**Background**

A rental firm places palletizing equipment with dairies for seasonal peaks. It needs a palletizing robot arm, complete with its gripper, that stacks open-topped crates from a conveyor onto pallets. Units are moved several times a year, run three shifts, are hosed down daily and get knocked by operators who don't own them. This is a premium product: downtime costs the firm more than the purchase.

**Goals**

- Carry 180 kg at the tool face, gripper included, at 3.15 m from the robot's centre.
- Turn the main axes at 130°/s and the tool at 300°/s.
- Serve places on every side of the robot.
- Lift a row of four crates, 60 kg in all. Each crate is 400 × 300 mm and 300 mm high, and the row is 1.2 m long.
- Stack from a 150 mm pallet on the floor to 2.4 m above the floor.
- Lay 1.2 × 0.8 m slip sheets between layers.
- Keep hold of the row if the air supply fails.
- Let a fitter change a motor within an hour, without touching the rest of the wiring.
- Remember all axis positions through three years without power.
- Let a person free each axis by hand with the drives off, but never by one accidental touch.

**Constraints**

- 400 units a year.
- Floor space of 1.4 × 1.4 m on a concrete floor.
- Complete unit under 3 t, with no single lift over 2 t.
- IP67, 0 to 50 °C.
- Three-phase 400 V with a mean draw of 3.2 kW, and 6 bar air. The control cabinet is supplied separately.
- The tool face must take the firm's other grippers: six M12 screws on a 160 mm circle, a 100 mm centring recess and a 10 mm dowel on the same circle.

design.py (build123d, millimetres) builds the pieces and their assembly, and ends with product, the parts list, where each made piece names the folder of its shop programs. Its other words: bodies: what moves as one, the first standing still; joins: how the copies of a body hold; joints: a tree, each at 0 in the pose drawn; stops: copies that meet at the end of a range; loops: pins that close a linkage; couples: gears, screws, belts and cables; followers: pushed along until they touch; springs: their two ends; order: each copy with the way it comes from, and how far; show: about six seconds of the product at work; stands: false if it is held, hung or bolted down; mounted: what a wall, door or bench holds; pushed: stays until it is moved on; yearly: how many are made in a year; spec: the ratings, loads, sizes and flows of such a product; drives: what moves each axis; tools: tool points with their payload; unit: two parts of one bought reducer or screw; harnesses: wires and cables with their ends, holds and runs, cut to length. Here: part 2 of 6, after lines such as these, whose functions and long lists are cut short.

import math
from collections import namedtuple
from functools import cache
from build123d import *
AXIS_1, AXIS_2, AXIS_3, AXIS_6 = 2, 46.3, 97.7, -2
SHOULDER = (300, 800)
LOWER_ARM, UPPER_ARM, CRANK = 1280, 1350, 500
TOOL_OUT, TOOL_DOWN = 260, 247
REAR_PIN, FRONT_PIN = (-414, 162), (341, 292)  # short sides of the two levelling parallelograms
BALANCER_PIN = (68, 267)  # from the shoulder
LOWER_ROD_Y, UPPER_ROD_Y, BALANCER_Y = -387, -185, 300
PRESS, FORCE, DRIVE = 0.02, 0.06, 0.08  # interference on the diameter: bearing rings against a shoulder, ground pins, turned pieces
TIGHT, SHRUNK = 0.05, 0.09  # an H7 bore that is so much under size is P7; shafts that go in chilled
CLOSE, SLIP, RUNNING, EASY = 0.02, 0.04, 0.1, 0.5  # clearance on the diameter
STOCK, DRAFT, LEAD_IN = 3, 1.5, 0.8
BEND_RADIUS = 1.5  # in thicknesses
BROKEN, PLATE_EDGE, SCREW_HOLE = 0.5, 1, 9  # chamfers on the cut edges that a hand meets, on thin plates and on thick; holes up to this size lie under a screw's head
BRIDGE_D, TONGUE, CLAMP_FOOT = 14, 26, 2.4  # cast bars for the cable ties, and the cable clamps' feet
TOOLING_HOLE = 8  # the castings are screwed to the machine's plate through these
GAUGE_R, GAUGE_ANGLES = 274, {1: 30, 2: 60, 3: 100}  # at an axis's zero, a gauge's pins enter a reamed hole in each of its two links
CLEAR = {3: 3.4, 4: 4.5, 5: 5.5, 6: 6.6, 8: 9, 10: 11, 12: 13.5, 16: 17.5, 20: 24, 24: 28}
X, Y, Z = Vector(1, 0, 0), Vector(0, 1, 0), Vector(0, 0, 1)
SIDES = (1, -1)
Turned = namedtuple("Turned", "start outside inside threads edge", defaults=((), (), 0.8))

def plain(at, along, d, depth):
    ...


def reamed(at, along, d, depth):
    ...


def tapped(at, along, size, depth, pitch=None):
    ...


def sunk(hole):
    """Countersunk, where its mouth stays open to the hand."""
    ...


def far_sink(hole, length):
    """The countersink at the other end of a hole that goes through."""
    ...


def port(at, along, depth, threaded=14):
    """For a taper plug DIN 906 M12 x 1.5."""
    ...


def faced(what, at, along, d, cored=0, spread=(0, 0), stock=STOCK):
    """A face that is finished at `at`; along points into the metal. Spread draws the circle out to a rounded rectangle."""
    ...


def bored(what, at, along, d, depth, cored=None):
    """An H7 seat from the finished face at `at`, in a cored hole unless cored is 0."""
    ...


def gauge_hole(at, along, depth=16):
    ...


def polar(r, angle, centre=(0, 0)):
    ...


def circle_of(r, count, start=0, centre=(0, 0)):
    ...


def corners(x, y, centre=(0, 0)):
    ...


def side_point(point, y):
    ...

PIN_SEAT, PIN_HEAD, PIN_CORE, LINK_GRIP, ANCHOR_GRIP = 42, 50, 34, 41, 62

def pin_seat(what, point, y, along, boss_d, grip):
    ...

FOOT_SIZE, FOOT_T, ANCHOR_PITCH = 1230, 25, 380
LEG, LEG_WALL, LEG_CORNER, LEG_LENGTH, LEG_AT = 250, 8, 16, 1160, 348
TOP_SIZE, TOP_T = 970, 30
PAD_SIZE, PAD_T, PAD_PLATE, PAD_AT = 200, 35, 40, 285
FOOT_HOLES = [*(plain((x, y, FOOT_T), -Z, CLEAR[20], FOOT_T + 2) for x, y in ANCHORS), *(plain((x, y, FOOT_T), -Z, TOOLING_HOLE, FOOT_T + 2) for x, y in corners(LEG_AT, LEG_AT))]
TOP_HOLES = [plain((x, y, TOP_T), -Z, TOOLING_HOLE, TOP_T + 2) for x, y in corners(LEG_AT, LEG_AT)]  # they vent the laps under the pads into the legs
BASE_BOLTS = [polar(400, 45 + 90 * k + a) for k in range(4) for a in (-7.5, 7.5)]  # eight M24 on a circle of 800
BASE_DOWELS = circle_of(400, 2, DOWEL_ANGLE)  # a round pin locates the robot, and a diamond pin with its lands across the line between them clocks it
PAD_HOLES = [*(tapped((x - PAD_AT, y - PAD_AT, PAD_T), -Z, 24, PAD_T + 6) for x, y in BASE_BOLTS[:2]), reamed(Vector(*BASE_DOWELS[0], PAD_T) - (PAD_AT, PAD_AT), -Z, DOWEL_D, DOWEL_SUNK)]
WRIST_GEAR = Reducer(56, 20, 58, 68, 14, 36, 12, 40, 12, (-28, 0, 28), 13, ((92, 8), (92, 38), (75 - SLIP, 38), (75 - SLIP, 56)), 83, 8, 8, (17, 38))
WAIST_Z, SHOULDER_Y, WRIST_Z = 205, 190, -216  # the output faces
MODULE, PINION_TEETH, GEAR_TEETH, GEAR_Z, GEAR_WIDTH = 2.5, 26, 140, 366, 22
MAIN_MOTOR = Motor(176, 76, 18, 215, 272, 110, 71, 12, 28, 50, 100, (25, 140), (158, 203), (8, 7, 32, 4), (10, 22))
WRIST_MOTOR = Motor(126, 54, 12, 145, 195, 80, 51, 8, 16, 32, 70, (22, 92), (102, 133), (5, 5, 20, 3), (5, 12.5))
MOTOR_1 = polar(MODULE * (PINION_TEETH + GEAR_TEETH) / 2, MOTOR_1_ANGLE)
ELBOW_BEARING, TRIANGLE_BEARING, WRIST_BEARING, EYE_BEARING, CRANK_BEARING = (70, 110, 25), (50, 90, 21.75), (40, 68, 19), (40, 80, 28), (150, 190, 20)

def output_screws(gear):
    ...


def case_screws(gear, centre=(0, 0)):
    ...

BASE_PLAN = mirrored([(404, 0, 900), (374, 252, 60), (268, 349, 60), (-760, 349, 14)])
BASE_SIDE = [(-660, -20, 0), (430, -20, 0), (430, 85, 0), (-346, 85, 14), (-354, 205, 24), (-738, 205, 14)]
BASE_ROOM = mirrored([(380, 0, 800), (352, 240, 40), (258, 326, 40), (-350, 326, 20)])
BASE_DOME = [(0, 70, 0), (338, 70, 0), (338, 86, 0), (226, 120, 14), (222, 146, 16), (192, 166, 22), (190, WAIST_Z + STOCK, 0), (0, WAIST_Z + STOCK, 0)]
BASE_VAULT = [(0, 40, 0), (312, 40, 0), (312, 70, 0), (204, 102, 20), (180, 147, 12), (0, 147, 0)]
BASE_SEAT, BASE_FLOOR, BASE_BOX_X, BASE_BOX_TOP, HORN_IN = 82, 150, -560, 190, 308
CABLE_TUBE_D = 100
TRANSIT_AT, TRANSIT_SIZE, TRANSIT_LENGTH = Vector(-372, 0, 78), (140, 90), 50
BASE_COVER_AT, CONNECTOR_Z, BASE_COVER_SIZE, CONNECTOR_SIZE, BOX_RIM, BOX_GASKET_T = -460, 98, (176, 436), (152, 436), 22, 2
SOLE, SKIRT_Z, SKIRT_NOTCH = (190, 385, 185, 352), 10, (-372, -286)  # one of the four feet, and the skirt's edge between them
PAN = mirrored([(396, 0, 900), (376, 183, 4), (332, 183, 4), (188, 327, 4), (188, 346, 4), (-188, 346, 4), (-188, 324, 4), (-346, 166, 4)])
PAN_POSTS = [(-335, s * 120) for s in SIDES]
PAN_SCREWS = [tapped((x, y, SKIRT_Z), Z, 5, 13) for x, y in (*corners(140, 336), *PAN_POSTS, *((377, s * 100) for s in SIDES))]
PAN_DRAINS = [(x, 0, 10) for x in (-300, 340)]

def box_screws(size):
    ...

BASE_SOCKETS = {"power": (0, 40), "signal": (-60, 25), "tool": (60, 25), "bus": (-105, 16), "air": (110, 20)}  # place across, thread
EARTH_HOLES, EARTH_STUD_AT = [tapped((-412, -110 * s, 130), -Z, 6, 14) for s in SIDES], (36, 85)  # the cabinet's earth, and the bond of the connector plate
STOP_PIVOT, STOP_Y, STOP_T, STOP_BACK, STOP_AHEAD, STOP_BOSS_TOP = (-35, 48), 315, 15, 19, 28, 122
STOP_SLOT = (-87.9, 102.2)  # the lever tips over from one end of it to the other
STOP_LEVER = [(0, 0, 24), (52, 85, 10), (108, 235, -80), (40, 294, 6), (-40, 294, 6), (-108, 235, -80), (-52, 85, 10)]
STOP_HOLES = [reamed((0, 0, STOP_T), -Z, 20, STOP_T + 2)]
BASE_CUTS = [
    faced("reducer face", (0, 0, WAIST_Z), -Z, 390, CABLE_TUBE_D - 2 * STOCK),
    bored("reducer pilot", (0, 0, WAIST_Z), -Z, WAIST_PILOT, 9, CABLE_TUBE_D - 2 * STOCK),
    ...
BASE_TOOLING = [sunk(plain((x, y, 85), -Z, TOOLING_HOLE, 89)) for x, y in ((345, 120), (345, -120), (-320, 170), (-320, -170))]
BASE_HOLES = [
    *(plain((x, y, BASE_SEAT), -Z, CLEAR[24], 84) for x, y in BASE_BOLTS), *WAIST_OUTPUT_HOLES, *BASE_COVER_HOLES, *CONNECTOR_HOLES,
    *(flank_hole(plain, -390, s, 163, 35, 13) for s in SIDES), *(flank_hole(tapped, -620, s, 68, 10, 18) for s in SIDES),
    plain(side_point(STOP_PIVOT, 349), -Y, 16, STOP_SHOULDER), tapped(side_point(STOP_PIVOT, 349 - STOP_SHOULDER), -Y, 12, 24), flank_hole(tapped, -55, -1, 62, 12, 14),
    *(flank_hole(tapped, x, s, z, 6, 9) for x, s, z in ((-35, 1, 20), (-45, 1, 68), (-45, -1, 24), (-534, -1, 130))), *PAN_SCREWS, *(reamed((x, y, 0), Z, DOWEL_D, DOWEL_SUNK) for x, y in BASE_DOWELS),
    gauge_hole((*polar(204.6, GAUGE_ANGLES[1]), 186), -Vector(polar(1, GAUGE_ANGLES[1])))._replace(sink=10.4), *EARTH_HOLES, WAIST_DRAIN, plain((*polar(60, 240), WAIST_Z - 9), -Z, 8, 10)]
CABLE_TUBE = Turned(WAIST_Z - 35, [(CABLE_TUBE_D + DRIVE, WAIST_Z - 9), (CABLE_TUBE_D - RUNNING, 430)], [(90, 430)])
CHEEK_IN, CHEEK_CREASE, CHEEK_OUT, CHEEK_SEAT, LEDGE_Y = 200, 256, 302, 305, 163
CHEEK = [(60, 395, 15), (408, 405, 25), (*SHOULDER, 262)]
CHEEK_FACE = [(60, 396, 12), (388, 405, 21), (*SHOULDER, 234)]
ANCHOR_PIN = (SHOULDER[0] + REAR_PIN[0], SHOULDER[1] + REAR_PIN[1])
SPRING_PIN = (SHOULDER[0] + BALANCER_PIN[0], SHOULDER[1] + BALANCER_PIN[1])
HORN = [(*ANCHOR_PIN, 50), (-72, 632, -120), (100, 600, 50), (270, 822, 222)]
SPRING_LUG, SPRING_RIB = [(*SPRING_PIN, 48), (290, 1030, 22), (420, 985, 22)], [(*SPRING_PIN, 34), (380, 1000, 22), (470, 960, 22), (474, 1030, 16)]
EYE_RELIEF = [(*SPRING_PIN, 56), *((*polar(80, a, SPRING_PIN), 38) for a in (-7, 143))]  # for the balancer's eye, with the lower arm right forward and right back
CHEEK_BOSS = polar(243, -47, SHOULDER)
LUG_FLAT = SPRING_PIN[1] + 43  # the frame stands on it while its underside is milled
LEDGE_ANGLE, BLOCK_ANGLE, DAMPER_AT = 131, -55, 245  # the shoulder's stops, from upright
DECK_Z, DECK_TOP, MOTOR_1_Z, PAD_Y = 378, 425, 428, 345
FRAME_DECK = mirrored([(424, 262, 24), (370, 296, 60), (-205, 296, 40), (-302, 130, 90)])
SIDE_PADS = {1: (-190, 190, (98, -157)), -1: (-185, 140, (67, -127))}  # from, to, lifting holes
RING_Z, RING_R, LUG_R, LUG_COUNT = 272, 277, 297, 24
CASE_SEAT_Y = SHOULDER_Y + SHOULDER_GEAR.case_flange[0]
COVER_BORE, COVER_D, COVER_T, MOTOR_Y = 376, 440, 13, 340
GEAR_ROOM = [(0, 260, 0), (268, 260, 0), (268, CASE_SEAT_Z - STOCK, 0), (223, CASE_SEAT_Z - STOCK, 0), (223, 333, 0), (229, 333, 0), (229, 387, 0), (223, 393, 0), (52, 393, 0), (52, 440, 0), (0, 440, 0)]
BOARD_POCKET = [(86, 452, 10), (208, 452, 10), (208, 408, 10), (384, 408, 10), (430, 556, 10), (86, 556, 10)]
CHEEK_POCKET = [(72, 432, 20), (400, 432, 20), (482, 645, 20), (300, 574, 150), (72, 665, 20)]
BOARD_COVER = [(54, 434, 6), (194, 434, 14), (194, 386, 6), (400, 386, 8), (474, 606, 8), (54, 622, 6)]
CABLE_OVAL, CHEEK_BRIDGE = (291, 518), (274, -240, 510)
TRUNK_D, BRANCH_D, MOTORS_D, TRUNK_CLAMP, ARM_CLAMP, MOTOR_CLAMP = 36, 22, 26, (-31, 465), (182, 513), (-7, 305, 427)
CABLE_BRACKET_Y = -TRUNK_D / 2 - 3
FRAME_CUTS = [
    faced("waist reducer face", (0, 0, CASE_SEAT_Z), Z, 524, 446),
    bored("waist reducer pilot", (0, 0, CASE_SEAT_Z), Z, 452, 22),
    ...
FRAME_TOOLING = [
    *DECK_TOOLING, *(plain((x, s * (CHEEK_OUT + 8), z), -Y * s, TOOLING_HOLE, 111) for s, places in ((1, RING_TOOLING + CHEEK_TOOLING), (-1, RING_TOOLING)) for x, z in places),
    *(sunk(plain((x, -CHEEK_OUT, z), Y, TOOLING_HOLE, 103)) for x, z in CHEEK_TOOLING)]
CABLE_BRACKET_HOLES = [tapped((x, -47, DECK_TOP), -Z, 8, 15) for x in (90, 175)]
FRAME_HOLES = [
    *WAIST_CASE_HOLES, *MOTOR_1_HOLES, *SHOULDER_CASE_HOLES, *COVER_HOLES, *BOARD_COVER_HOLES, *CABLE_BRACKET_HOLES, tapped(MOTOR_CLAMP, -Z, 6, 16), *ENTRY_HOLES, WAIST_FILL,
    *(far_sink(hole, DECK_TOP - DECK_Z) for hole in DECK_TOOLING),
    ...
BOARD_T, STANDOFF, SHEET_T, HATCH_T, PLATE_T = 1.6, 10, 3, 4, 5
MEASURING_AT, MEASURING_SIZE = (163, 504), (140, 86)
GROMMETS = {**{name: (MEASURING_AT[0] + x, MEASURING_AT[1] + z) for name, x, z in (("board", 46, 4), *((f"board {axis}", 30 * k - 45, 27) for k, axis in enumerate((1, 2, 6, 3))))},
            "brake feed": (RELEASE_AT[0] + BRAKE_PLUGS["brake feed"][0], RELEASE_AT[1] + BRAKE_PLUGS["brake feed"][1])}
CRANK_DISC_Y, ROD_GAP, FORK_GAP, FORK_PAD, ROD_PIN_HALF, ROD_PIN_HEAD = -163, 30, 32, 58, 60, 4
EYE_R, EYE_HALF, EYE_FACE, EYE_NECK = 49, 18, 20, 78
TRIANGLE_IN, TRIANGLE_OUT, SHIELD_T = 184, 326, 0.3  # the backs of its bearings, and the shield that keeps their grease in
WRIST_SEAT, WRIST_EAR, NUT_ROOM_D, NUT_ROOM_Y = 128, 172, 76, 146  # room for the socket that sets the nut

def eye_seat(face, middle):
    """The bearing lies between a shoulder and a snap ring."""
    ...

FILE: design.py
TRIANGLE_POCKETS = [([(-356, 152, 12), (-198, 78, 14), (-198, 214, 14), (-356, 192, 12)], -362, -319), ([(112, 84, 12), (292, 242, 12), (280, 294, 12), (112, 258, 14)], -251, -208)]
TRIANGLE_HUB = (181, 350)
TRIANGLE_CUTS = [
    faced("hub face", (0, -TRIANGLE_HUB[0], 0), -Y, 122, 78), bored("inner bearing seat", (0, -TRIANGLE_HUB[0], 0), -Y, TRIANGLE_BEARING[1] - TIGHT, TRIANGLE_IN + TRIANGLE_BEARING[2] - TRIANGLE_HUB[0], 78),
    *pin_seat("front pin", FRONT_PIN, UPPER_ROD_Y - 20, -Y, 96, LINK_GRIP),
    faced("cap face", (0, -TRIANGLE_HUB[1], 0), Y, 122, 78), bored("outer bearing seat", (0, -TRIANGLE_HUB[1], 0), Y, TRIANGLE_BEARING[1] - TIGHT, TRIANGLE_HUB[1] - TRIANGLE_OUT + TRIANGLE_BEARING[2], 78),
    *pin_seat("rear pin", REAR_PIN, LOWER_ROD_Y + 20, Y, 96, LINK_GRIP)]
TRIANGLE_PORT, TRIANGLE_EAR = port(side_point(polar(58, 10), -290), -side_point(polar(1, 10), 0), 28, 23), polar(66, 150)  # for grease; a small ear on the hub
TRIANGLE_TOOLING = [sunk(plain(at, Y, TOOLING_HOLE, 18)) for at in ((-320, -348, 170), (255, -237, 255), *((x, y, z) for x, y in ((135, -237), (-220, -348)) for z in (135, 190)))]
TRIANGLE_HOLES = [TRIANGLE_PORT, sunk(tapped(side_point(TRIANGLE_EAR, -340), Y, 8, 14)), *(far_sink(hole, 15) for hole in TRIANGLE_TOOLING)]
TRIANGLE_CAP = Turned(342, [(90 + DRIVE, TRIANGLE_HUB[1]), (102, 355)])

# ---------------------------------------------------------------- wrist
WRIST_IN, UPRIGHT_OUT, GEARBOX_D, GEARBOX_Z, MOTOR_6_Z = 116, 162, 210, -178, -128
UPRIGHT = [(0, 0, 43), (140, -120, 30), (296, -134, 16), (407, 206, -56), (*FRONT_PIN, 48), (92, 50, -44)]
UPRIGHT_POCKET = [(162, -124, 16), (282, -124, 16), (330, 182, 16), (278, 202, 16), (162, 14, 30)]
WRIST_ARM = [(0, 0, 43), (165, -140, 30), (318, -150, 16)]
WRIST_ARM_PLAN = [(-60, WRIST_IN + 2, 0), (90, WRIST_IN + 2, 60), (200, 72, 60), (350, 72, 0), (350, 88, 0), (215, 112, 90), (70, 166, 90), (-60, 166, 0)]
WRIST_CUTS = [
    faced("reducer face", (TOOL_OUT, 0, GEARBOX_Z), Z, GEARBOX_D + 6, 144), bored("reducer pilot", (TOOL_OUT, 0, GEARBOX_Z), Z, 150, 20),
    faced("motor pad", (TOOL_OUT, 0, MOTOR_6_Z), -Z, 24, spread=(110, 110)), bored("motor pilot", (TOOL_OUT, 0, MOTOR_6_Z), -Z, WRIST_MOTOR.pilot, 18),
    *(cut for s in SIDES for cut in (
        faced("ear face", (0, s * WRIST_EAR, 0), -Y * s, 98, 56), bored("cap seat", (0, s * WRIST_EAR, 0), -Y * s, NUT_ROOM_D, WRIST_EAR - NUT_ROOM_Y, 56),
        bored("bearing seat", (0, s * NUT_ROOM_Y, 0), -Y * s, WRIST_BEARING[1] - TIGHT, NUT_ROOM_Y - WRIST_SEAT, 56),
        bored("seal seat", (0, s * WRIST_SEAT, 0), -Y * s, 62, 13))),
    *pin_seat("levelling pin", FRONT_PIN, UPPER_ROD_Y + 20, Y, 90, LINK_GRIP)]
WRIST_TOOLING = [*(sunk(plain((x, -143, z), Y, TOOLING_HOLE, 28)) for x, z in ((190, 15), (295, 165), (255, -95))),
                 *(plain((x, y, -138), -Z, TOOLING_HOLE, 30) for x, y in ((132, 82), (132, 50), (132, -50), (132, -104), (186, -104)))]
WRIST_CASE_HOLES = [tapped((x, y, GEARBOX_Z), Z, 8, 17) for x, y in case_screws(WRIST_GEAR, (TOOL_OUT, 0))]
MOTOR_6_HOLES = [tapped((x, y, MOTOR_6_Z), -Z, 8, 15) for x, y in corners(WRIST_MOTOR.bolt, WRIST_MOTOR.bolt, (TOOL_OUT, 0))]
BRACKET_X, BRACKET_Y = 364, 62
BRACKET_HOLES = [tapped((BRACKET_X, -140, z), -X, 8, 15) for z in (168, 208)]
WRIST_PORTS = [port((TOOL_OUT + GEARBOX_D / 2, 0, -149), -X, 50), port((116, 0, -149), X, 89)]  # grease in and out
WRIST_HOLES = [*WRIST_CASE_HOLES, *MOTOR_6_HOLES, *BRACKET_HOLES, *WRIST_PORTS, gauge_hole((TOOL_OUT + GEARBOX_D / 2, 0, -168), -X)]
WRIST_SOCKETS = {"tool": (185, 25), "air": (98, 20), "spare": (52, 20), "bus": (6, 16)}  # height, thread
SOCKET_X = 400
DISC_T, DISC_SEAT, DISC_BOLTS, DISC_DOWEL = 35, 19, circle_of(80, 6, 30), (80, 0)
TOOL_DISC = Turned(0, [(200, 22), (176, DISC_T)], [(100, DISC_SEAT), (30, TOOL_DOWN + WRIST_Z), (2 * WRIST_GEAR.carrier, DISC_T)], edge=1)
DISC_TOOL_HOLES = [tapped((x, y, 0), Z, 12, 20) for x, y in DISC_BOLTS]
DISC_HOLES = [*DISC_TOOL_HOLES, reamed((*DISC_DOWEL, 0), Z, 10, 14), gauge_hole((100, 0, 11), -X, 10), *(plain((x, y, DISC_SEAT), Z, CLEAR[WRIST_GEAR.screw], 14) for x, y in output_screws(WRIST_GEAR))]

# ---------------------------------------------------------------- balancer, z from its upper pin toward the rod
ELBOW = polar(LOWER_ARM, 90 - AXIS_2)
BALANCER_LENGTH = math.dist(ELBOW, BALANCER_PIN)
BALANCER_ANGLE = math.degrees(math.atan2(BALANCER_PIN[0] - ELBOW[0], BALANCER_PIN[1] - ELBOW[1]))
BARREL_D, BARREL_WALL, BARREL = 220, 5, (74, 728)
BARREL_BORE = BARREL_D - 2 * BARREL_WALL + 0.4  # honed
BARREL_TUBE = Turned(BARREL[0], [(BARREL_D, BARREL[1])], edge=1.5)  # its ends are bevelled for the welds
BALANCER_HEAD = Turned(58, [(BARREL_D, BARREL[0]), (BARREL_BORE - 0.5, BARREL[0] + 5)], edge=1.5)
# Two screws hold the piston through these while the balancer is fitted or changed. They pass the ear, and the shaft that it hangs on.
JACKING_HOLES = [port((s * 60, s * 42, BALANCER_HEAD.start), Z, 28, 24) for s in SIDES]
# With the curvature factor they work between 410 and 740 MPa over the whole stroke, and swing under 200 MPa in a pick and place.
SPRINGS, SPRING_FREE = {"Outer": (202, 20, 6.5), "Middle": (157, 15.5, 8.25), "Inner": (120, 11.5, 11)}, 460  # outside, wire, active coils
SPIGOTS, SPIGOT = [outside - 2 * wire - 1 for outside, wire, _ in SPRINGS.values()], 4  # steps centre the springs' ends; each stands on the step of the one outside it
SPIGOTS_HIGH = len(SPIGOTS) * SPIGOT


def steps_to(floor):
    return [(d, floor - k * SPIGOT) for k, d in enumerate(SPIGOTS)][::-1]


def steps_from(floor):
    return [(d, floor + k * SPIGOT) for k, d in enumerate(SPIGOTS, 1)]


SPRING_FLOOR, WIPER_Z, FOOT_END, FOOT_EDGE, ROD_BUSH = BARREL[1] - 5, 738, 743, 10, 25
BALANCER_FOOT = Turned(SPRING_FLOOR - SPIGOTS_HIGH, [*steps_to(SPRING_FLOOR), (BARREL_BORE - 0.5, BARREL[1]), (BARREL_D, FOOT_END)], [(82, WIPER_Z - ROD_BUSH), (85, WIPER_Z), (88, FOOT_END)])
EAR = [(-92, -58, 0), (92, -58, 0), (44, 62, 24), (-44, 62, 24)]
EAR_T = 40
EAR_CUTS = eye_seat(EAR_T, EAR_T / 2)
EAR_HOLES = [plain((32, 44, EAR_T), -Z, 12, EAR_T + 2)]  # for lifting
# The rod's eye is cut from the same plate. Its flanks run straight from the ring to the sleeve, with no neck.
PULL_EYE, PULL_EYE_BACK = [(0, 0, 53), (EYE_NECK - 2, -32, 2), (EYE_NECK - 2, 32, 2)], 17
PULL_EYE_CUTS = eye_seat(EAR_T, PULL_EYE_BACK)
# The moving parts, z from the lower pin (negative toward the piston).
PISTON_FACE, ROD_JOINT, PISTON_D, PISTON_GROOVE = -900, -248, 208, 203
PISTON = Turned(PISTON_FACE - 20, [(PISTON_D, PISTON_FACE - 15), (PISTON_GROOVE, PISTON_FACE - 5), (PISTON_D, PISTON_FACE), *steps_from(PISTON_FACE)], [(50, PISTON_FACE - 8), (80.2, PISTON_FACE + SPIGOTS_HIGH)])
BUSH_BORE, CHROME_T = 80, 0.025
PISTON_ROD_D = BUSH_BORE - SLIP - 2 * CHROME_T  # as ground: under its hard chrome it is f7 for the wrapped bushes
PISTON_ROD = Turned(PISTON_FACE - 8, [(PISTON_ROD_D, ROD_JOINT), (61, ROD_JOINT + 6), (64, ROD_JOINT + 42)], [(50, ROD_JOINT + 42)], [(64, 2, ROD_JOINT + 42, ROD_JOINT + 6)], edge=1.5)
# The air passes from one side of the piston to the other through the rod's bore and these holes, which the guide never reaches
BREATHER_D, BREATHER_Z = 16, PISTON_FACE + 50
BREATHERS = [sunk(plain((0, s * BUSH_BORE / 2, BREATHER_Z), -Y * s, BREATHER_D, 20)) for s in SIDES]
ROD_SLEEVE = Turned(ROD_JOINT, [(84, -EYE_NECK)], [(64, ROD_JOINT + 46), (62, ROD_JOINT + 60), (24, -EYE_NECK)], [(-64, 2, ROD_JOINT, ROD_JOINT + 46)], edge=2)
SLEEVE_HOLES = [tapped((0, -42, ROD_JOINT + 24), Y, 10, 14)]
GUIDE_T, GUIDE_HALF, GUIDE_HUB = 6, 45, 92
SPRING_GUIDE = Turned(-GUIDE_HALF, [(GUIDE_HUB, -GUIDE_T / 2 - SPIGOTS_HIGH), *steps_to(-GUIDE_T / 2), (205, GUIDE_T / 2), *steps_from(GUIDE_T / 2), (GUIDE_HUB, GUIDE_HALF)],
                      [(85, ROD_BUSH - GUIDE_HALF), (82, GUIDE_HALF - ROD_BUSH), (85, GUIDE_HALF)])
SPRING_FITTED = (SPRING_FLOOR - BALANCER_LENGTH - PISTON_FACE - GUIDE_T) / 2
SPRING_STEPS = {name: k * SPIGOT for k, name in enumerate(SPRINGS)}

# ---------------------------------------------------------------- gripper, from the tool face
ADAPTER = Turned(-81, [(228, 0), (100 - RUNNING, 6)], [(84, 6)], edge=1)
BRIDGE_DOWEL, BRIDGE_DOWELS = (12, 24), circle_of(90, 2)  # a round pin and a diamond pin locate the adapter on the bridge
GRIPPER_WASHER = (13, 24, 0, 2.5)
ADAPTER_HOLES = [*(plain((x, y, 0), -Z, CLEAR[12], 85) for x, y in DISC_BOLTS), reamed((*DISC_DOWEL, 0), -Z, 10, 14), *(reamed((x, y, ADAPTER.start), Z, BRIDGE_DOWEL[0], 14) for x, y in BRIDGE_DOWELS)]
TUBE, TUBE_WALL, TUBE_CORNER, GRIP_WIDTH, GRIP_LENGTH = 60, 4, 5, 506, 1180
BRIDGE_T, BRIDGE_WIDTH, DECK_T = 12, 350, 12
TUBE_TOP = ADAPTER.start - BRIDGE_T
GRIP_DECK = TUBE_TOP - TUBE
RAIL_Z = GRIP_DECK - DECK_T
RAIL_LENGTH, RAIL_X, RAIL_HEIGHT, CARRIAGE_X, JAW_STROKE = 240, -115, 40, -158, 100  # size 25 profile rail
JAW_TOP = RAIL_Z - RAIL_HEIGHT
JAW_PITCH, JAW_X, FIXED_X, CLAMP_DEPTH = 316, -217, 226, 178
JAWS = [JAW_PITCH * (k - 1.5) for k in range(4)]
LINING_SIZE, LINING_T, LINING_TOP = (280, 156), 4, 18  # rubber on the jaws, narrow enough to press on one crate only; its top lies below the screws' heads
LUG_OFFSET, LUG_SIZE, CYLINDER_Z = 55, (40, 24), GRIP_DECK + 34
CYLINDERS = [y + LUG_OFFSET * s for y, s in zip(JAWS, (1, -1, 1, -1))]
CYLINDER_X, CYLINDER_LENGTH = -14, 145
CYLINDER_PORTS = (CYLINDER_X + 12, CYLINDER_X + CYLINDER_LENGTH - 12)
LOCK_VALVE_TOP, RAM_PORT_TOP, JAW_SWITCH, RAM_SWITCH = 47, 20, Vector(70, 20, 38), Vector(-24, 0, 70)  # where tubes and leads leave the cylinders
# A one-way flow control valve in each port throttles the air that leaves, and so sets the speed of each stroke
AIR_PORT, THROTTLE_HEIGHT = (9.73, 0.907, 6), 20  # G1/8: diameter, pitch, length
SENSOR_SLOT = 27.5  # the floor of a compact cylinder's T-slot
CYLINDER_FEET = [(CYLINDER_X - 13, 23), (CYLINDER_X - 13, -23), (CYLINDER_X + CYLINDER_LENGTH + 13, 0)]
SPACERS, SPACER_SCREWS = [-495, -140, 140, 495], (146, 178)
SPACER_SIZE, SPACER_X = (70, 40), sum(SPACER_SCREWS) / 2
JAW_SPACER_HOLES = [plain((x - SPACER_X, 0, RAIL_HEIGHT), -Z, CLEAR[8], RAIL_HEIGHT + 2) for x in SPACER_SCREWS]
# A carrier spreads the hold of a carriage or spacer along its jaw; x points away from the jaw's bend
CARRIER_SIZE, CARRIER_T, CARRIER_SCREWS = (80, 260), 12, [(25, s * 115) for s in SIDES]
JAW_GRIP = CARRIER_T + PLATE_T
CARRIER_HOLES = [*(tapped((x, y, 0), Z, 8, CARRIER_T + 3) for x, y in CARRIER_SCREWS), *(plain((x, y, 0), Z, CLEAR[6], CARRIER_T + 2) for x, y in corners(25, 17.5)),
                 *(plain((x, y, 0), Z, CLEAR[8], CARRIER_T + 2) for x, y in (*corners(11, LUG_OFFSET), *((x - SPACER_X, 0) for x in SPACER_SCREWS)))]
RAIL_HOLES = [tapped((RAIL_X + x, y, RAIL_Z), Z, 6, DECK_T + 2) for y in JAWS for x in (-90, -30, 30, 90)]
CYLINDER_HOLES = [tapped((x, y + v, GRIP_DECK), -Z, 8, DECK_T + 3) for y in CYLINDERS for x, v in CYLINDER_FEET]
SPACER_HOLES = [tapped((x, y, RAIL_Z), Z, 8, DECK_T + 3) for y in SPACERS for x in SPACER_SCREWS]
DECK_HOLES = [*RAIL_HOLES, *CYLINDER_HOLES, *SPACER_HOLES]
DECK_WINDOWS = [(0, 0, 340, 210), *((0, s * JAW_PITCH, 340, 110) for s in SIDES), *((-104, y, 156, 28) for y in CYLINDERS)]
LUG_HEIGHT = CYLINDER_Z - JAW_TOP + 14
LUG_HOLES = [*(tapped((x, 0, 0), Z, 8, 16) for x in (-11, 11)), tapped((LUG_SIZE[0] / 2, 0, CYLINDER_Z - JAW_TOP), -X, 12, 22, 1.25)]  # the piston rod is screwed home with thread lock
# An angle of sheet: thickness, then for each leg its length, its span along the bend, and holes (from the corner, along the bend, diameter).
Angle = namedtuple("Angle", "t first second")
JAW = Angle(PLATE_T, (112, (-155, 155), [(CARRIAGE_X - JAW_X + x, y, CLEAR[size]) for size, spots in ((6, corners(25, 17.5)), (8, corners(11, LUG_OFFSET) + CARRIER_SCREWS)) for x, y in spots]),
            (CLAMP_DEPTH, (-155, 155), []))
FIXED_JAW = Angle(PLATE_T, (104, (-630, 630), [*((FIXED_X - x, y, CLEAR[8]) for y in SPACERS for x in SPACER_SCREWS), *((FIXED_X - SPACER_X + u, y + v, CLEAR[8]) for y in SPACERS for u, v in CARRIER_SCREWS)]),
                  (CLAMP_DEPTH, (-630, 630), []))
CABLE_BRACKET = Angle(SHEET_T, (44, (-196, -72), [(CABLE_BRACKET_Y - h.at.Y, -h.at.X, CLEAR[8]) for h in CABLE_BRACKET_HOLES]),
                      (116, (-196, 42), [(z - DECK_TOP, -x, CLEAR[6]) for x, z in (TRUNK_CLAMP, ARM_CLAMP)]))
CONDUIT_D, CLAMP_AT, DROP_AT, DROP_LEAN, CONDUIT_END = 30, (24, 226), (-68, 164), 15, (212, 86, 8)  # the conduit's clamps at the wrist and on the gripper
CONDUIT_BRACKET = Angle(PLATE_T, (40, (-14, 44), []), (CONDUIT_END[2] - ADAPTER.start + 14, (-14, 44), [(CONDUIT_END[2] - ADAPTER.start, 0, CLEAR[6])]))
HOSE_BRACKET = Angle(PLATE_T, (222, (150, 240), [*((BRACKET_Y + 140, h.at.Z, CLEAR[8]) for h in BRACKET_HOLES), *((BRACKET_Y - y, z, CLEAR[6]) for y, z in (CLAMP_AT, DROP_AT))]),
                     (84, (-18, 240), [(SOCKET_X - BRACKET_X, z, d + 0.4) for z, d in WRIST_SOCKETS.values()]))
SWING_Y, SWING_Z, SWING_D, SWING_DROOP = GRIP_LENGTH / 2 - TUBE / 2, -63, 25, 14
BLOCK_X, BLOCK_T, HUB_T, ARM_T = 231, 20, 22, 10
HUBS = [(254, 1), (-254, -1), (-348, -1)]  # inner face and the way outward: front arm, lever, rear arm
SWING_SHAFT = Turned(-380, [(SWING_D, 286)])
SHAFT_HOLES = [plain((x + way * HUB_T / 2, 0, SWING_D / 2), -Z, 8, SWING_D + 1) for x, way in HUBS]
SWING_HUB = Turned(0, [(64, HUB_T)], [(SWING_D + RUNNING, HUB_T)])
HUB_HOLES = [plain((0, 32, HUB_T / 2), -Y, 8, 66)]
BLOCK_HOLES = [reamed((0, 0, BLOCK_T), -Z, 28, BLOCK_T + 2)]
ARM_LENGTH, LEVER_LENGTH, LEVER_LEAN = 480, 50, 38
CUP_SCREWS = (ARM_LENGTH - 18, ARM_LENGTH)
CUP_HOLES = [plain((x, 0, ARM_T), -Z, CLEAR[6], ARM_T + 2) for x in CUP_SCREWS]
ARM_BORE = plain((0, 0, ARM_T), -Z, SWING_D + 0.5, ARM_T + 2)
LEVER_HOLES = [tapped((LEVER_LENGTH, 0, ARM_T), -Z, 8, ARM_T + 3)]
LEVER_PIN = (SWING_Y - LEVER_LENGTH * math.sin(math.radians(LEVER_LEAN)), SWING_Z - LEVER_LENGTH * math.cos(math.radians(LEVER_LEAN)))
RAM_PIN, RAM_X = (280, TUBE_TOP - TUBE / 2), HUBS[1][0] - HUB_T - ARM_T
RAM_LENGTH, RAM_STROKE, RAM_PISTON, RAM_PORTS = math.dist(LEVER_PIN, RAM_PIN), 60, 60, (40, 146)
RAM_BOSS = Turned(0, [(26, -RAM_X - GRIP_WIDTH / 2)])
BOSS_HOLES = [tapped((0, 0, RAM_BOSS.outside[0][1]), -Z, 8, 16)]
TIES = [(-180, -120), (-180, 155), (165, 155)]  # where the air tubes are tied to the bridge
TRAY_Y, TRAY_WIDTH, POST_HEIGHT = -265, 230, 120
POSTS = corners(223, 103, (0, TRAY_Y))
BRIDGE_HOLES = [tapped((x, y, BRIDGE_T), -Z, 6, BRIDGE_T + 2) for x, y in POSTS[:2]]
BRIDGE_DOWEL_HOLES = [reamed((x, y, BRIDGE_T), -Z, BRIDGE_DOWEL[0], BRIDGE_T + 2) for x, y in BRIDGE_DOWELS]
TRAY_PAD_HOLES = [tapped((0, 0, BRIDGE_T), -Z, 6, BRIDGE_T + 2)]
VALVES_AT, VALVES_LENGTH, VALVES = (-5, -312), 400, [-165 + 30 * k for k in range(7)]
TRAY_HOLES = [tapped((VALVES_AT[0] + s * (VALVES_LENGTH / 2 - 7), VALVES_AT[1] - TRAY_Y, PLATE_T), -Z, 5, PLATE_T + 2) for s in SIDES]


# ================================================================ features
def outline(points):
    """A face through corners (x, y, radius)."""
    spots, arcs = [Vector(x, y) for x, y, _ in points], []
    for k, (_, _, r) in enumerate(points):
        here = spots[k]
        back, ahead = (spots[k - 1] - here).normalized(), (spots[(k + 1) % len(spots)] - here).normalized()
        half = math.radians(back.get_angle(ahead)) / 2
        arcs.append((here + back * (r / math.tan(half)), here + (back + ahead).normalized() * (r / math.sin(half) - r), here + ahead * (r / math.tan(half))) if r else (here,))
    return joined(arcs)


def belt(circles):
    """A face that wraps circles (x, y, radius) anticlockwise; a negative radius is a hollow."""
    normals = []
    for (x, y, r), (u, v, s) in zip(circles, circles[1:] + circles[:1]):
        normals.append(math.degrees(math.atan2(v - y, u - x) - math.acos((r - s) / math.hypot(u - x, v - y))))
    arcs = []
    for k, (x, y, r) in enumerate(circles):
        sweep_angle = (normals[k] - normals[k - 1]) % math.copysign(360, r)
        arcs.append([Vector(polar(r, normals[k - 1] + sweep_angle * t, (x, y))) for t in (0, 0.5, 1)])
    return joined(arcs)


def joined(arcs):
    edges = []
    for arc, following in zip(arcs, arcs[1:] + arcs[:1]):
        edges += [Edge.make_three_point_arc(*arc)] if len(arc) > 1 else []
        edges.append(Edge.make_line(arc[-1], following[0]))
    face = Face(Wire(edges))
    return face if face.normal_at().Z > 0 else -face


def side(y):
    """The plane of a side view, x forward and z up."""
    return Plane.XZ.offset(-y)


def sharp_edges(shape):
    """Edges at which the faces meet at over 35 degrees."""
    normals = {}
    for face in shape.faces():
        for edge in face.edges():
            normals.setdefault(edge, []).append(face.normal_at(edge @ 0.5))
    return [edge for edge, pair in normals.items() if len(pair) == 2 and pair[0].get_angle(pair[1]) > 35]


def across(face, y0, y1, edge=0, plan=None):
    """A side view drawn from y0 to y1, trimmed to a plan view, with its edges rounded."""
    with BuildPart() as body:
        extrude(side(y0) * face, amount=y1 - y0, dir=Y)
        if plan:
            add(upright(outline(plan), -1500, 1500), mode=Mode.INTERSECT)
        if edge:
            fillet(sharp_edges(body.part), edge)
    return body.part


def upright(face, z0, z1, edge=0):
    """A plan view drawn from z0 to z1, with its edges rounded."""
    with BuildPart() as body:
        extrude(Plane.XY.offset(z0) * face, amount=z1 - z0, dir=Z)
        if edge:
            fillet(sharp_edges(body.part), edge)
    return body.part

def drafted(face, half, edge, plan=None):
    """A side view drawn to both sides of the parting at y = 0 with its draft."""
    with BuildPart() as body:
        extrude(side(0) * face, amount=half + bool(plan))
        draft(body.faces().filter_by(Axis.Y, reverse=True), Plane.XZ, DRAFT)
        if plan:
            add(upright(outline(plan), -1500, 1500), mode=Mode.INTERSECT)
        fillet([e for e in sharp_edges(body.part) if e.center().Y < -1], edge)
        mirror(about=Plane.XZ)
    return body.part


def raised(face, y0, y1, edge=0, taper=DRAFT):
    """A pad or pocket that narrows from y0 to y1."""
    root = side(y0) * face
    with BuildPart() as body:
        extrude(root if y1 < y0 else -root, amount=abs(y1 - y0), taper=taper)
        if edge:
            fillet(body.edges().group_by(Axis.Y)[0 if y1 < y0 else -1], edge)
    return body.part


def bevelled(pad, *ways, size=STOCK + 1):
    """A pad with a bevel round each face that looks along one of these ways. On a casting it runs on under the stock, so that the mill leaves no square edge."""
    with BuildPart() as body:
        add(pad)
        chamfer([edge for along in ways for edge in body.faces().sort_by(Axis((0, 0, 0), along))[-1].edges()], size)
    return body.part


def box_outline(x0, x1, y0, y1, r=0):
    return outline([(x0, y0, r), (x1, y0, r), (x1, y1, r), (x0, y1, r)])


def sector(angles, inner, outer, centre=(0, 0), r=6):
    """Part of a ring between two angles from upright."""
    first, last = 90 - angles[1], 90 - angles[0]
    middle = outer / math.cos(math.radians(last - first) / 2)
    return outline([(*polar(inner, first, centre), r), (*polar(outer, first, centre), r), (*polar(middle, (first + last) / 2, centre), 0.7 * outer), (*polar(outer, last, centre), r), (*polar(inner, last, centre), r)])


def round_bar(d, at, along, length):
    return Solid.make_cylinder(d / 2, length, Plane(Vector(at), z_dir=along))


def barrel(d, point, y0, y1):
    """A cylinder across the robot."""
    return round_bar(d, side_point(point, min(y0, y1)), Y, abs(y1 - y0))


def tie_bar(at, across_way, half, along):
    """A cast bar between two walls, with a tongue along the cables for their tie."""
    return [round_bar(BRIDGE_D, Vector(at) - across_way * half, across_way, 2 * half), round_bar(BRIDGE_D - 2, at, along, TONGUE + 12)]


def boss(d, point, y0, y1, taper=DRAFT):
    """A drafted boss that is d across at y1."""
    length = abs(y1 - y0)
    return Solid.make_cone(d / 2 + length * math.tan(math.radians(taper)), d / 2, length, Plane(side_point(point, y0), z_dir=Y * (y1 - y0)))


def pin_core(point, y, way, grip, back):
    """The cored hole behind a pin's boss at y, with the recess for the pin's head."""
    floor = y + way * (grip + STOCK)
    return barrel(PIN_CORE, point, y - way * 15, floor) + boss(PIN_HEAD + 7, point, back, floor, 3)


def fork_pads():
    return [boss(FORK_PAD, (-CRANK, 0), s * (FORK_GAP + 3), s * (ROD_GAP - STOCK)) for s in SIDES]


def spun(points):
    """A body of revolution about z through (radius, z) or (radius, z, corner radius)."""
    with BuildPart() as body:
        revolve(Plane.XZ * outline([(*p, 0)[:3] for p in points]), axis=Axis.Z)
    return body.part


def ring(bore, outside, z0, z1):
    return spun([(bore / 2, z0), (outside / 2, z0), (outside / 2, z1), (bore / 2, z1)])


def cut_plane(cut):
    return Plane(cut.at, x_dir=X, z_dir=-cut.along)


def mill(cuts):
    """Takes the milled faces and seats off the part that is being built; seats and spigots get a lead-in."""
    tools = []
    for cut in cuts:
        r, (length, width) = cut.d / 2, cut.spread
        if cut.fit == "spigot":
            tool = spun([(cut.cored / 2 - LEAD_IN, 0), (cut.cored / 2, -LEAD_IN), (cut.cored / 2, -cut.depth), (r, -cut.depth), (r, 0)])
        elif cut.fit is True:
            tool = spun([(0, 0), (0, -cut.depth), (r, -cut.depth), (r, -LEAD_IN), (r + LEAD_IN, 0)])
        elif cut.fit == "flank":
            tool = upright(slot_face(0, 0, width + cut.d, cut.d, 90), -cut.depth, 0)
        else:
            tool = upright(panel(length + cut.d, width + cut.d, r), -cut.depth, 0) if length else round_bar(cut.d, (0, 0, 0), -Z, cut.depth)
        tools.append(cut_plane(cut) * tool)
    if tools:
        add(tools, mode=Mode.SUBTRACT)


def drill(holes):
    """Takes the drilled, reamed and tapped holes out of the part that is being built."""
    tools = []
    for hole in holes:
        r = hole.d / 2
        wide = (hole.tap or hole.d) / 2
        mouth = [(wide, hole.sink / 2 - wide), (hole.sink / 2, 0)] if hole.sink else [(wide, 0)]
        section = [(0, 0), (0, hole.depth + r / math.tan(math.radians(59))), (r, hole.depth), *([(r, hole.tap_depth), (wide, hole.tap_depth)] if hole.tap else []), *mouth]
        tools.append(Plane(hole.at, z_dir=hole.along) * spun(section))
    add(tools, mode=Mode.SUBTRACT)


def contour(start, rows, edge, inside=False):
    """The (radius, z) corners of a turned outside or bore. Each step that a tool reaches from an end is chamfered."""
    way = -1 if inside else 1
    sizes, points = [way * d / 2 for d, _ in rows], []
    for k, (z0, z1) in enumerate(zip([start, *(z for _, z in rows)], (z for _, z in rows))):
        for z, others, inward in ((z0, sizes[:k], 1), (z1, sizes[k + 1:], -1)):
            chamfered = not others or sizes[k] - max(others) > edge + 0.2
            points += [(way * (sizes[k] - edge), z), (way * sizes[k], z + inward * edge)][::inward] if chamfered else [(way * sizes[k], z)]
    return points


def turned(sizes, holes=()):
    end = sizes.outside[-1][1]
    bore = contour(sizes.start, sizes.inside, min(sizes.edge, 1), True) if sizes.inside else [(0, sizes.start), (0, end)]
    with BuildPart() as piece:
        with BuildSketch(Plane.XZ):
            Polygon(*contour(sizes.start, sizes.outside, sizes.edge), *reversed(bore), align=None)
        revolve(axis=Axis.Z)
        if holes:
            drill(holes)
    return piece.part


def plate(face, t, round_holes=(), windows=(), holes=(), cuts=(), edge=0):
    """Flat stock on z = 0, with cut holes (x, y, d) and windows (x, y, length, width), its cut edges chamfered on both sides, and drilled holes."""
    with BuildPart() as piece:
        with BuildSketch():
            add(face)
            for x, y, d in round_holes:
                with Locations((x, y)):
                    Circle(d / 2, mode=Mode.SUBTRACT)
            for x, y, length, width in windows:
                with Locations((x, y)):
                    RectangleRounded(length, width, 8, mode=Mode.SUBTRACT)
        extrude(amount=t)
        if edge:
            chamfer([e for e in piece.edges().filter_by(Axis.Z, reverse=True) if not (e.is_closed and 2 * e.radius <= SCREW_HOLE)], edge)
        mill(cuts)
        if holes:
            drill(holes)
    return piece.part


def panel(length, width, r=6):
    return box_outline(-length / 2, length / 2, -width / 2, width / 2, r)


def bent(angle):
    """Sheet bent along z: the outside corner is the origin, the first leg runs along x and the second along y."""
    t, r = angle.t, BEND_RADIUS * angle.t
    span = max(angle.first[1][0], angle.second[1][0]), min(angle.first[1][1], angle.second[1][1])
    with BuildPart() as piece:
        with BuildSketch(Plane.XY.offset(span[0])):
            with Locations((r + t, r + t)):
                Circle(r + t)
                Circle(r, mode=Mode.SUBTRACT)
            Rectangle(r + t, r + t, align=Align.MIN, mode=Mode.INTERSECT)
        extrude(amount=span[1] - span[0])
        for (length, (z0, z1), holes), plane, way in ((angle.first, Plane.XZ, Y), (angle.second, Plane.YZ, X)):
            with BuildSketch(plane):
                add(box_outline(r + t, length, *span))
                add(box_outline(r + 2 * t, length, z0, z1))
                for u, z, d in holes:
                    with Locations((u, z)):
                        Circle(d / 2, mode=Mode.SUBTRACT)
            extrude(amount=t, dir=way)
    return piece.part


def square_tube(size, wall, corner, length):
    with BuildPart() as tube:
        with BuildSketch():
            RectangleRounded(size, size, corner)
            RectangleRounded(size - 2 * wall, size - 2 * wall, corner - wall, mode=Mode.SUBTRACT)
        extrude(amount=length)
    return tube.part


def machined(skin, rooms, cuts, holes):
    """A casting: its outer body less its cored rooms, then milled and drilled."""
    with BuildPart() as piece:
        add(skin)
        if rooms:
            add(rooms, mode=Mode.SUBTRACT)
        mill(cuts)
        if holes:
            drill(holes)
    return piece.part


# ================================================================ pedestal
def make_foot_plate():
    return plate(panel(FOOT_SIZE, FOOT_SIZE), FOOT_T, holes=FOOT_HOLES, edge=PLATE_EDGE)


def make_pedestal_leg():
    return square_tube(LEG, LEG_WALL, LEG_CORNER, LEG_LENGTH)


def make_top_plate():
    return plate(panel(TOP_SIZE, TOP_SIZE), TOP_T, holes=TOP_HOLES, edge=PLATE_EDGE)


def make_pedestal_pad():
    with BuildPart() as pad:
        add(bevelled(upright(panel(PAD_SIZE, PAD_SIZE), 0, PAD_T), Z, size=PLATE_EDGE))
        drill(PAD_HOLES)
    return pad.part


# ================================================================ base
@cache
def base_skin():
    with BuildPart() as base:
        extrude(Plane.XY.offset(STOCK) * outline(BASE_PLAN), amount=220, taper=DRAFT)
        add(across(outline(BASE_SIDE), -400, 400), mode=Mode.INTERSECT)
        fillet([e for e in sharp_edges(base.part) if e.center().Z > STOCK + 1], 9)
        add(across(outline([(-800, -20, 0), (BASE_BOX_X, -20, 0), (BASE_BOX_X, BASE_BOX_TOP, 6), (-300, BASE_BOX_TOP, 0), (-300, 260, 0), (-800, 260, 0)]), -HORN_IN, HORN_IN), mode=Mode.SUBTRACT)  # leaves the two horns
        rims = ShapeList(sharp_edges(base.part)).filter_by_position(Axis.Y, -HORN_IN - 1, HORN_IN + 1)
        fillet([e for e in rims if e.center().Z > BASE_BOX_TOP + 1 or e.center().X < BASE_BOX_X - 1 or (e.center().X < BASE_BOX_X + 1 and e.center().Z < STOCK + 1)], 3)  # inside the horns, and between them
        add(spun(BASE_DOME))
        for hump, top in ((box_outline(-380, -150, -96, 96, 24), 144), (box_outline(-146, 90, 268, 347, 14), STOP_BOSS_TOP), (box_outline(240, 368, -22, 22, 14), 130)):  # cable tunnel, boss of the stop, front pad
            with BuildPart():
                extrude(Plane.XY.offset(70) * hump, amount=top - 70, taper=2)
                fillet(edges().group_by(Axis.Z)[-1], 8)
        with BuildSketch(Plane.XY.offset(-STOCK)):  # feet
            add([box_outline(*sorted(a * x for x in SOLE[:2]), *sorted(b * y for y in SOLE[2:]), 6) for a, b in corners(1, 1)])
            add(outline(BASE_PLAN), mode=Mode.INTERSECT)
        extrude(amount=2 * STOCK)
        add(Pos(BASE_COVER_AT, 0) * upright(panel(*BASE_COVER_SIZE), BASE_BOX_TOP - 1, BASE_BOX_TOP + STOCK))
        extrude(Plane((BASE_BOX_X + 1, 0, CONNECTOR_Z), x_dir=Z, z_dir=-X) * panel(*CONNECTOR_SIZE), amount=STOCK + 1)
        with BuildPart() as rib:  # on the neck
            for s in SIDES:
                extrude(Rot(0, 0, s * GAUGE_ANGLES[1]) * Pos(0, 0, 140) * box_outline(170, 206, -15, 15, 9), amount=60, taper=2)
            fillet(rib.edges().group_by(Axis.Z)[-1], 5)
    return base.part


def box_opening(size):
    return panel(*(v - 2 * BOX_RIM for v in size), 14)


def transit_block(grown, x0=0, x1=TRANSIT_LENGTH):
    """The cable transit's outline, grown all round."""
    return Plane(TRANSIT_AT, x_dir=Y, z_dir=X) * upright(panel(*(v + 2 * grown for v in TRANSIT_SIZE), 24 + grown), x0, x1)


@cache
def base_rooms():
    with BuildPart() as room:
        add(upright(outline(BASE_ROOM), -40, 65, 8))
        add(spun(BASE_VAULT))
        add([upright(box_outline(-SOLE[0], SOLE[0], -360, 360), -40, SKIRT_Z), upright(box_outline(0, 420, -SOLE[2], SOLE[2]), -40, SKIRT_Z)])
        add(upright(box_outline(TRANSIT_AT.X + TRANSIT_LENGTH, -120, -76, 76, 20), 20, 126, 12))
        add(transit_block(12), mode=Mode.SUBTRACT)
        add(transit_block(0, -15, TRANSIT_LENGTH + 15))
        add([upright(box_outline(*SKIRT_NOTCH, *sorted((s * 316, s * 360))), -40, SKIRT_Z) for s in SIDES])
        add(upright(box_outline(BASE_BOX_X + 21, TRANSIT_AT.X, 4 - HORN_IN, HORN_IN - 4, 20), 20, BASE_BOX_TOP - 21, 8))
        add(Pos(BASE_COVER_AT, 0) * upright(box_opening(BASE_COVER_SIZE), 150, BASE_BOX_TOP + 20))
        extrude(Plane((BASE_BOX_X - 20, 0, CONNECTOR_Z), x_dir=Z, z_dir=X) * box_opening(CONNECTOR_SIZE), amount=60)
        add([round_bar(54, (x, y, -STOCK), Z, 90) for x, y in BASE_BOLTS] + [round_bar(64, (x, y, -STOCK), Z, 90) for x, y in BASE_DOWELS], mode=Mode.SUBTRACT)
        add(upright(box_outline(-138, 76, 280, 340, 12), 14, 120), mode=Mode.SUBTRACT)
        add([Pos(hole.at) * upright(box_outline(-14, 50, -14, 14, 8), -22, 0) for hole in EARTH_HOLES], mode=Mode.SUBTRACT)
        add([Pos(post) * upright(box_outline(-26, 10, -11, 11, 8), SKIRT_Z, 70) for post in PAN_POSTS], mode=Mode.SUBTRACT)
    slot = upright(box_outline(*(STOP_PIVOT[0] + x for x in STOP_SLOT), STOP_Y - 9, STOP_Y + 9), 0, 140)
    return [room.part + slot + round_bar(CABLE_TUBE_D - 2 * STOCK, (0, 0, 100), Z, 140)]


def make_base():
    return machined(base_skin(), base_rooms(), BASE_CUTS, BASE_TOOLING + BASE_HOLES)


def make_base_cover():
    return plate(panel(*BASE_COVER_SIZE), SHEET_T, [(x, y, CLEAR[6]) for x, y in box_screws(BASE_COVER_SIZE)], edge=BROKEN)


def make_connector_plate():
    return plate(panel(*CONNECTOR_SIZE), SHEET_T, [*((x, y, CLEAR[6]) for x, y in box_screws(CONNECTOR_SIZE)), *((0, y, d + 0.4) for y, d in BASE_SOCKETS.values())], edge=BROKEN)


def box_gasket(size):
    return plate(panel(*size) - box_opening(size), BOX_GASKET_T, [(x, y, CLEAR[6]) for x, y in box_screws(size)])


def make_base_cover_gasket():
    return box_gasket(BASE_COVER_SIZE)


def make_connector_gasket():
    return box_gasket(CONNECTOR_SIZE)


def make_base_pan():
    return plate(outline(PAN), SHEET_T, [*((h.at.X, h.at.Y, CLEAR[5]) for h in PAN_SCREWS), *PAN_DRAINS])


def make_stop_collar():
    """Its lips clear the lever's faces by 0.3 and keep dirt out of the slot."""
    return plate(box_outline(STOP_SLOT[0] - 13, STOP_SLOT[1] + 13, -22, 22, 8) - box_outline(STOP_SLOT[0] - 5, STOP_SLOT[1] + 5, -STOP_T / 2 - 0.3, STOP_T / 2 + 0.3, 1), SHEET_T)


def make_stop_lever():
    return plate(belt(STOP_LEVER), STOP_T, holes=STOP_HOLES, edge=PLATE_EDGE)


def make_cable_tube():
    return turned(CABLE_TUBE)


# ================================================================ frame
@cache
def frame_skin():
    with BuildPart() as cheek:
        add(across(belt(CHEEK), CHEEK_IN, CHEEK_CREASE))
        fillet(cheek.edges().group_by(Axis.Y)[0], 6)
        loft([side(CHEEK_CREASE) * belt(CHEEK), side(CHEEK_OUT) * belt(CHEEK_FACE)], ruled=True)
        fillet(cheek.edges().group_by(Axis.Y)[-1], 3)
        add(bevelled(barrel(COVER_D + 6, SHOULDER, CHEEK_CREASE, CHEEK_SEAT + STOCK), Y))
        ledge = [polar(r, 90 - LEDGE_ANGLE, SHOULDER) for r in (214, 276)]
        add(across(outline([(*ledge[0], 8), (340, 590, 30), (340, 400, 8), (430, 400, 8), (*ledge[1], 8)]), LEDGE_Y, CHEEK_IN + 12, 5))
        add(across(sector((BLOCK_ANGLE - 12, BLOCK_ANGLE), 214, 259, SHOULDER), LEDGE_Y, CHEEK_IN + 12, 4))
        add(across(box_outline(38, 84, 574, 622, 8), CHEEK_CREASE, CHEEK_OUT - 1, 4))
    with BuildPart() as frame:
        add(upright(outline(FRAME_DECK), DECK_Z, DECK_TOP, 8))
        add(spun([(0, RING_Z), (RING_R, RING_Z, 2), (RING_R, 340, 8), (LUG_R - 7, 356, 8), (LUG_R - 7, DECK_Z + 10), (0, DECK_Z + 10)]))
        with PolarLocations(0, LUG_COUNT):
            add(upright(box_outline(RING_R - 12, LUG_R, -21, 21, 5), RING_Z, 350, 3))
        add([upright(box_outline(-45, 25, -out, -262, 3), RING_Z, top, 2) for out, top in ((360, DECK_Z - 18), (332, DECK_Z + 10))])  # meets the stop lever
        add([cheek.part, cheek.part.mirror(Plane.XZ)])
        add(across(outline([(392, 400, 0), (429, 400, 0), (444, 444, 8), (400, 444, 8)]), -LEDGE_Y - 10, LEDGE_Y + 10))  # sill
        for s, (x0, x1, _) in SIDE_PADS.items():
            add(bevelled(across(box_outline(x0, x1, 381, 427, 6), *sorted((s * 268, s * (PAD_Y + STOCK)))), Y, -Y))
        add(bevelled(upright(Pos(MOTOR_1) * panel(180, 180, 12), DECK_TOP - 10, MOTOR_1_Z + STOCK), Z))
        add(across(belt(HORN), 2 - CHEEK_OUT, -CHEEK_CREASE - 2, 10))
        add(bevelled(boss(84, ANCHOR_PIN, -CHEEK_OUT + 12, LOWER_ROD_Y + 20 - STOCK, 4), -Y))
        lug = across(belt(SPRING_LUG), BALANCER_Y - 22 - ANCHOR_GRIP - STOCK, BALANCER_Y - 20 + STOCK, 6).split(Plane.XY.offset(LUG_FLAT), Keep.BOTTOM)
        add([lug, across(belt(SPRING_RIB), 231, 253, 6)])
        add(bevelled(across(outline([(x, z, 5) for x, z, _ in BOARD_COVER]), CHEEK_CREASE, CHEEK_SEAT + STOCK), Y))
        add([raised(slot_face(*CABLE_OVAL, 128, 82, 0), 2 - CHEEK_OUT, -CHEEK_OUT - 5, 2, 20), across(box_outline(36, 86, 572, 624, 10), -CHEEK_OUT - 6, -CHEEK_CREASE - 4, 3)])
        add(across(belt([(*polar(r, GAUGE_ANGLES[3], SHOULDER), 12) for r in (GAUGE_R, GAUGE_R - 15)]), -232, -CHEEK_IN - 6, 2))
        add([bevelled(boss(26, CHEEK_BOSS, -CHEEK_CREASE, -CHEEK_OUT - 8), -Y, size=1), boss(26, polar(GAUGE_R, GAUGE_ANGLES[2], SHOULDER), 232, 256)])
    return frame.part


@cache
def frame_rooms():
    gear_room = spun(GEAR_ROOM) + round_bar(MAIN_MOTOR.pilot - 2 * STOCK, (*MOTOR_1, GEAR_Z - 6), Z, 80)
    bore = [(0, 190), (164, 190), (164, CASE_SEAT_Y - 12), (159.5, CASE_SEAT_Y - 12), (159.5, CASE_SEAT_Y + STOCK), (191, CASE_SEAT_Y + STOCK), (191, CHEEK_SEAT - 12),
            (185, CHEEK_SEAT - 12), (185, 320), (0, 320)]
    seat = Plane(side_point(SHOULDER, 0), z_dir=Y) * spun(bore)
    with BuildPart() as pockets:  # lighten the ring from its inner side
        add(Plane(side_point(SHOULDER, 0), z_dir=Y) * spun([(201, 190), (249, 190), (249, CHEEK_IN - 1), (246, CHEEK_IN + 2), (246, 252), (240, 260), (210, 272), (204, 266), (204, CHEEK_IN + 2), (201, CHEEK_IN - 1)]))
        add([across(sector(a, 150, 300, SHOULDER), 180, 290) for a in ((-118, -72), (-50, -6), (36, 124))], mode=Mode.INTERSECT)
        extrude(Plane(side_point(polar(225, 18, SHOULDER), 0), x_dir=Y, z_dir=side_point(polar(1, 18), 0)) * box_outline(232, 288, -27, 27, 15), amount=60)
    rooms = [gear_room, seat, seat.mirror(Plane.XZ), pockets.part, pockets.part.mirror(Plane.XZ), pin_core(ANCHOR_PIN, LOWER_ROD_Y + 20, 1, ANCHOR_GRIP, -250),
             pin_core(SPRING_PIN, BALANCER_Y - 20, -1, ANCHOR_GRIP, 190) + (across(belt(EYE_RELIEF), BALANCER_Y - 22, 320) - barrel(90, SPRING_PIN, 270, BALANCER_Y - 20 + STOCK))]
    with BuildPart() as left:
        add([across(outline(BOARD_POCKET), CHEEK_IN + 14, 320), across(outline(CHEEK_POCKET), CHEEK_IN + 14, CHEEK_OUT - 20)])
        add(across(box_outline(MEASURING_AT[0] - 68, MEASURING_AT[0] + 68, MEASURING_AT[1] - 30, MEASURING_AT[1] + 39, 12), 190, 240))
        add(across(Pos(GROMMETS["brake feed"]) * panel(30, 20), 190, 240))
    with BuildPart() as right:
        add(across(outline(CHEEK_POCKET), 18 - CHEEK_OUT, -LEDGE_Y - 20))
        with BuildSketch(side(-270)), Locations(CABLE_OVAL):
            SlotOverall(102, 56)
        extrude(amount=50)
        add(tie_bar(CHEEK_BRIDGE, Z, 90, Y), mode=Mode.SUBTRACT)
    return [*rooms, left.part, right.part]


def make_frame():
    return machined(frame_skin(), frame_rooms(), FRAME_CUTS, FRAME_TOOLING + FRAME_HOLES)
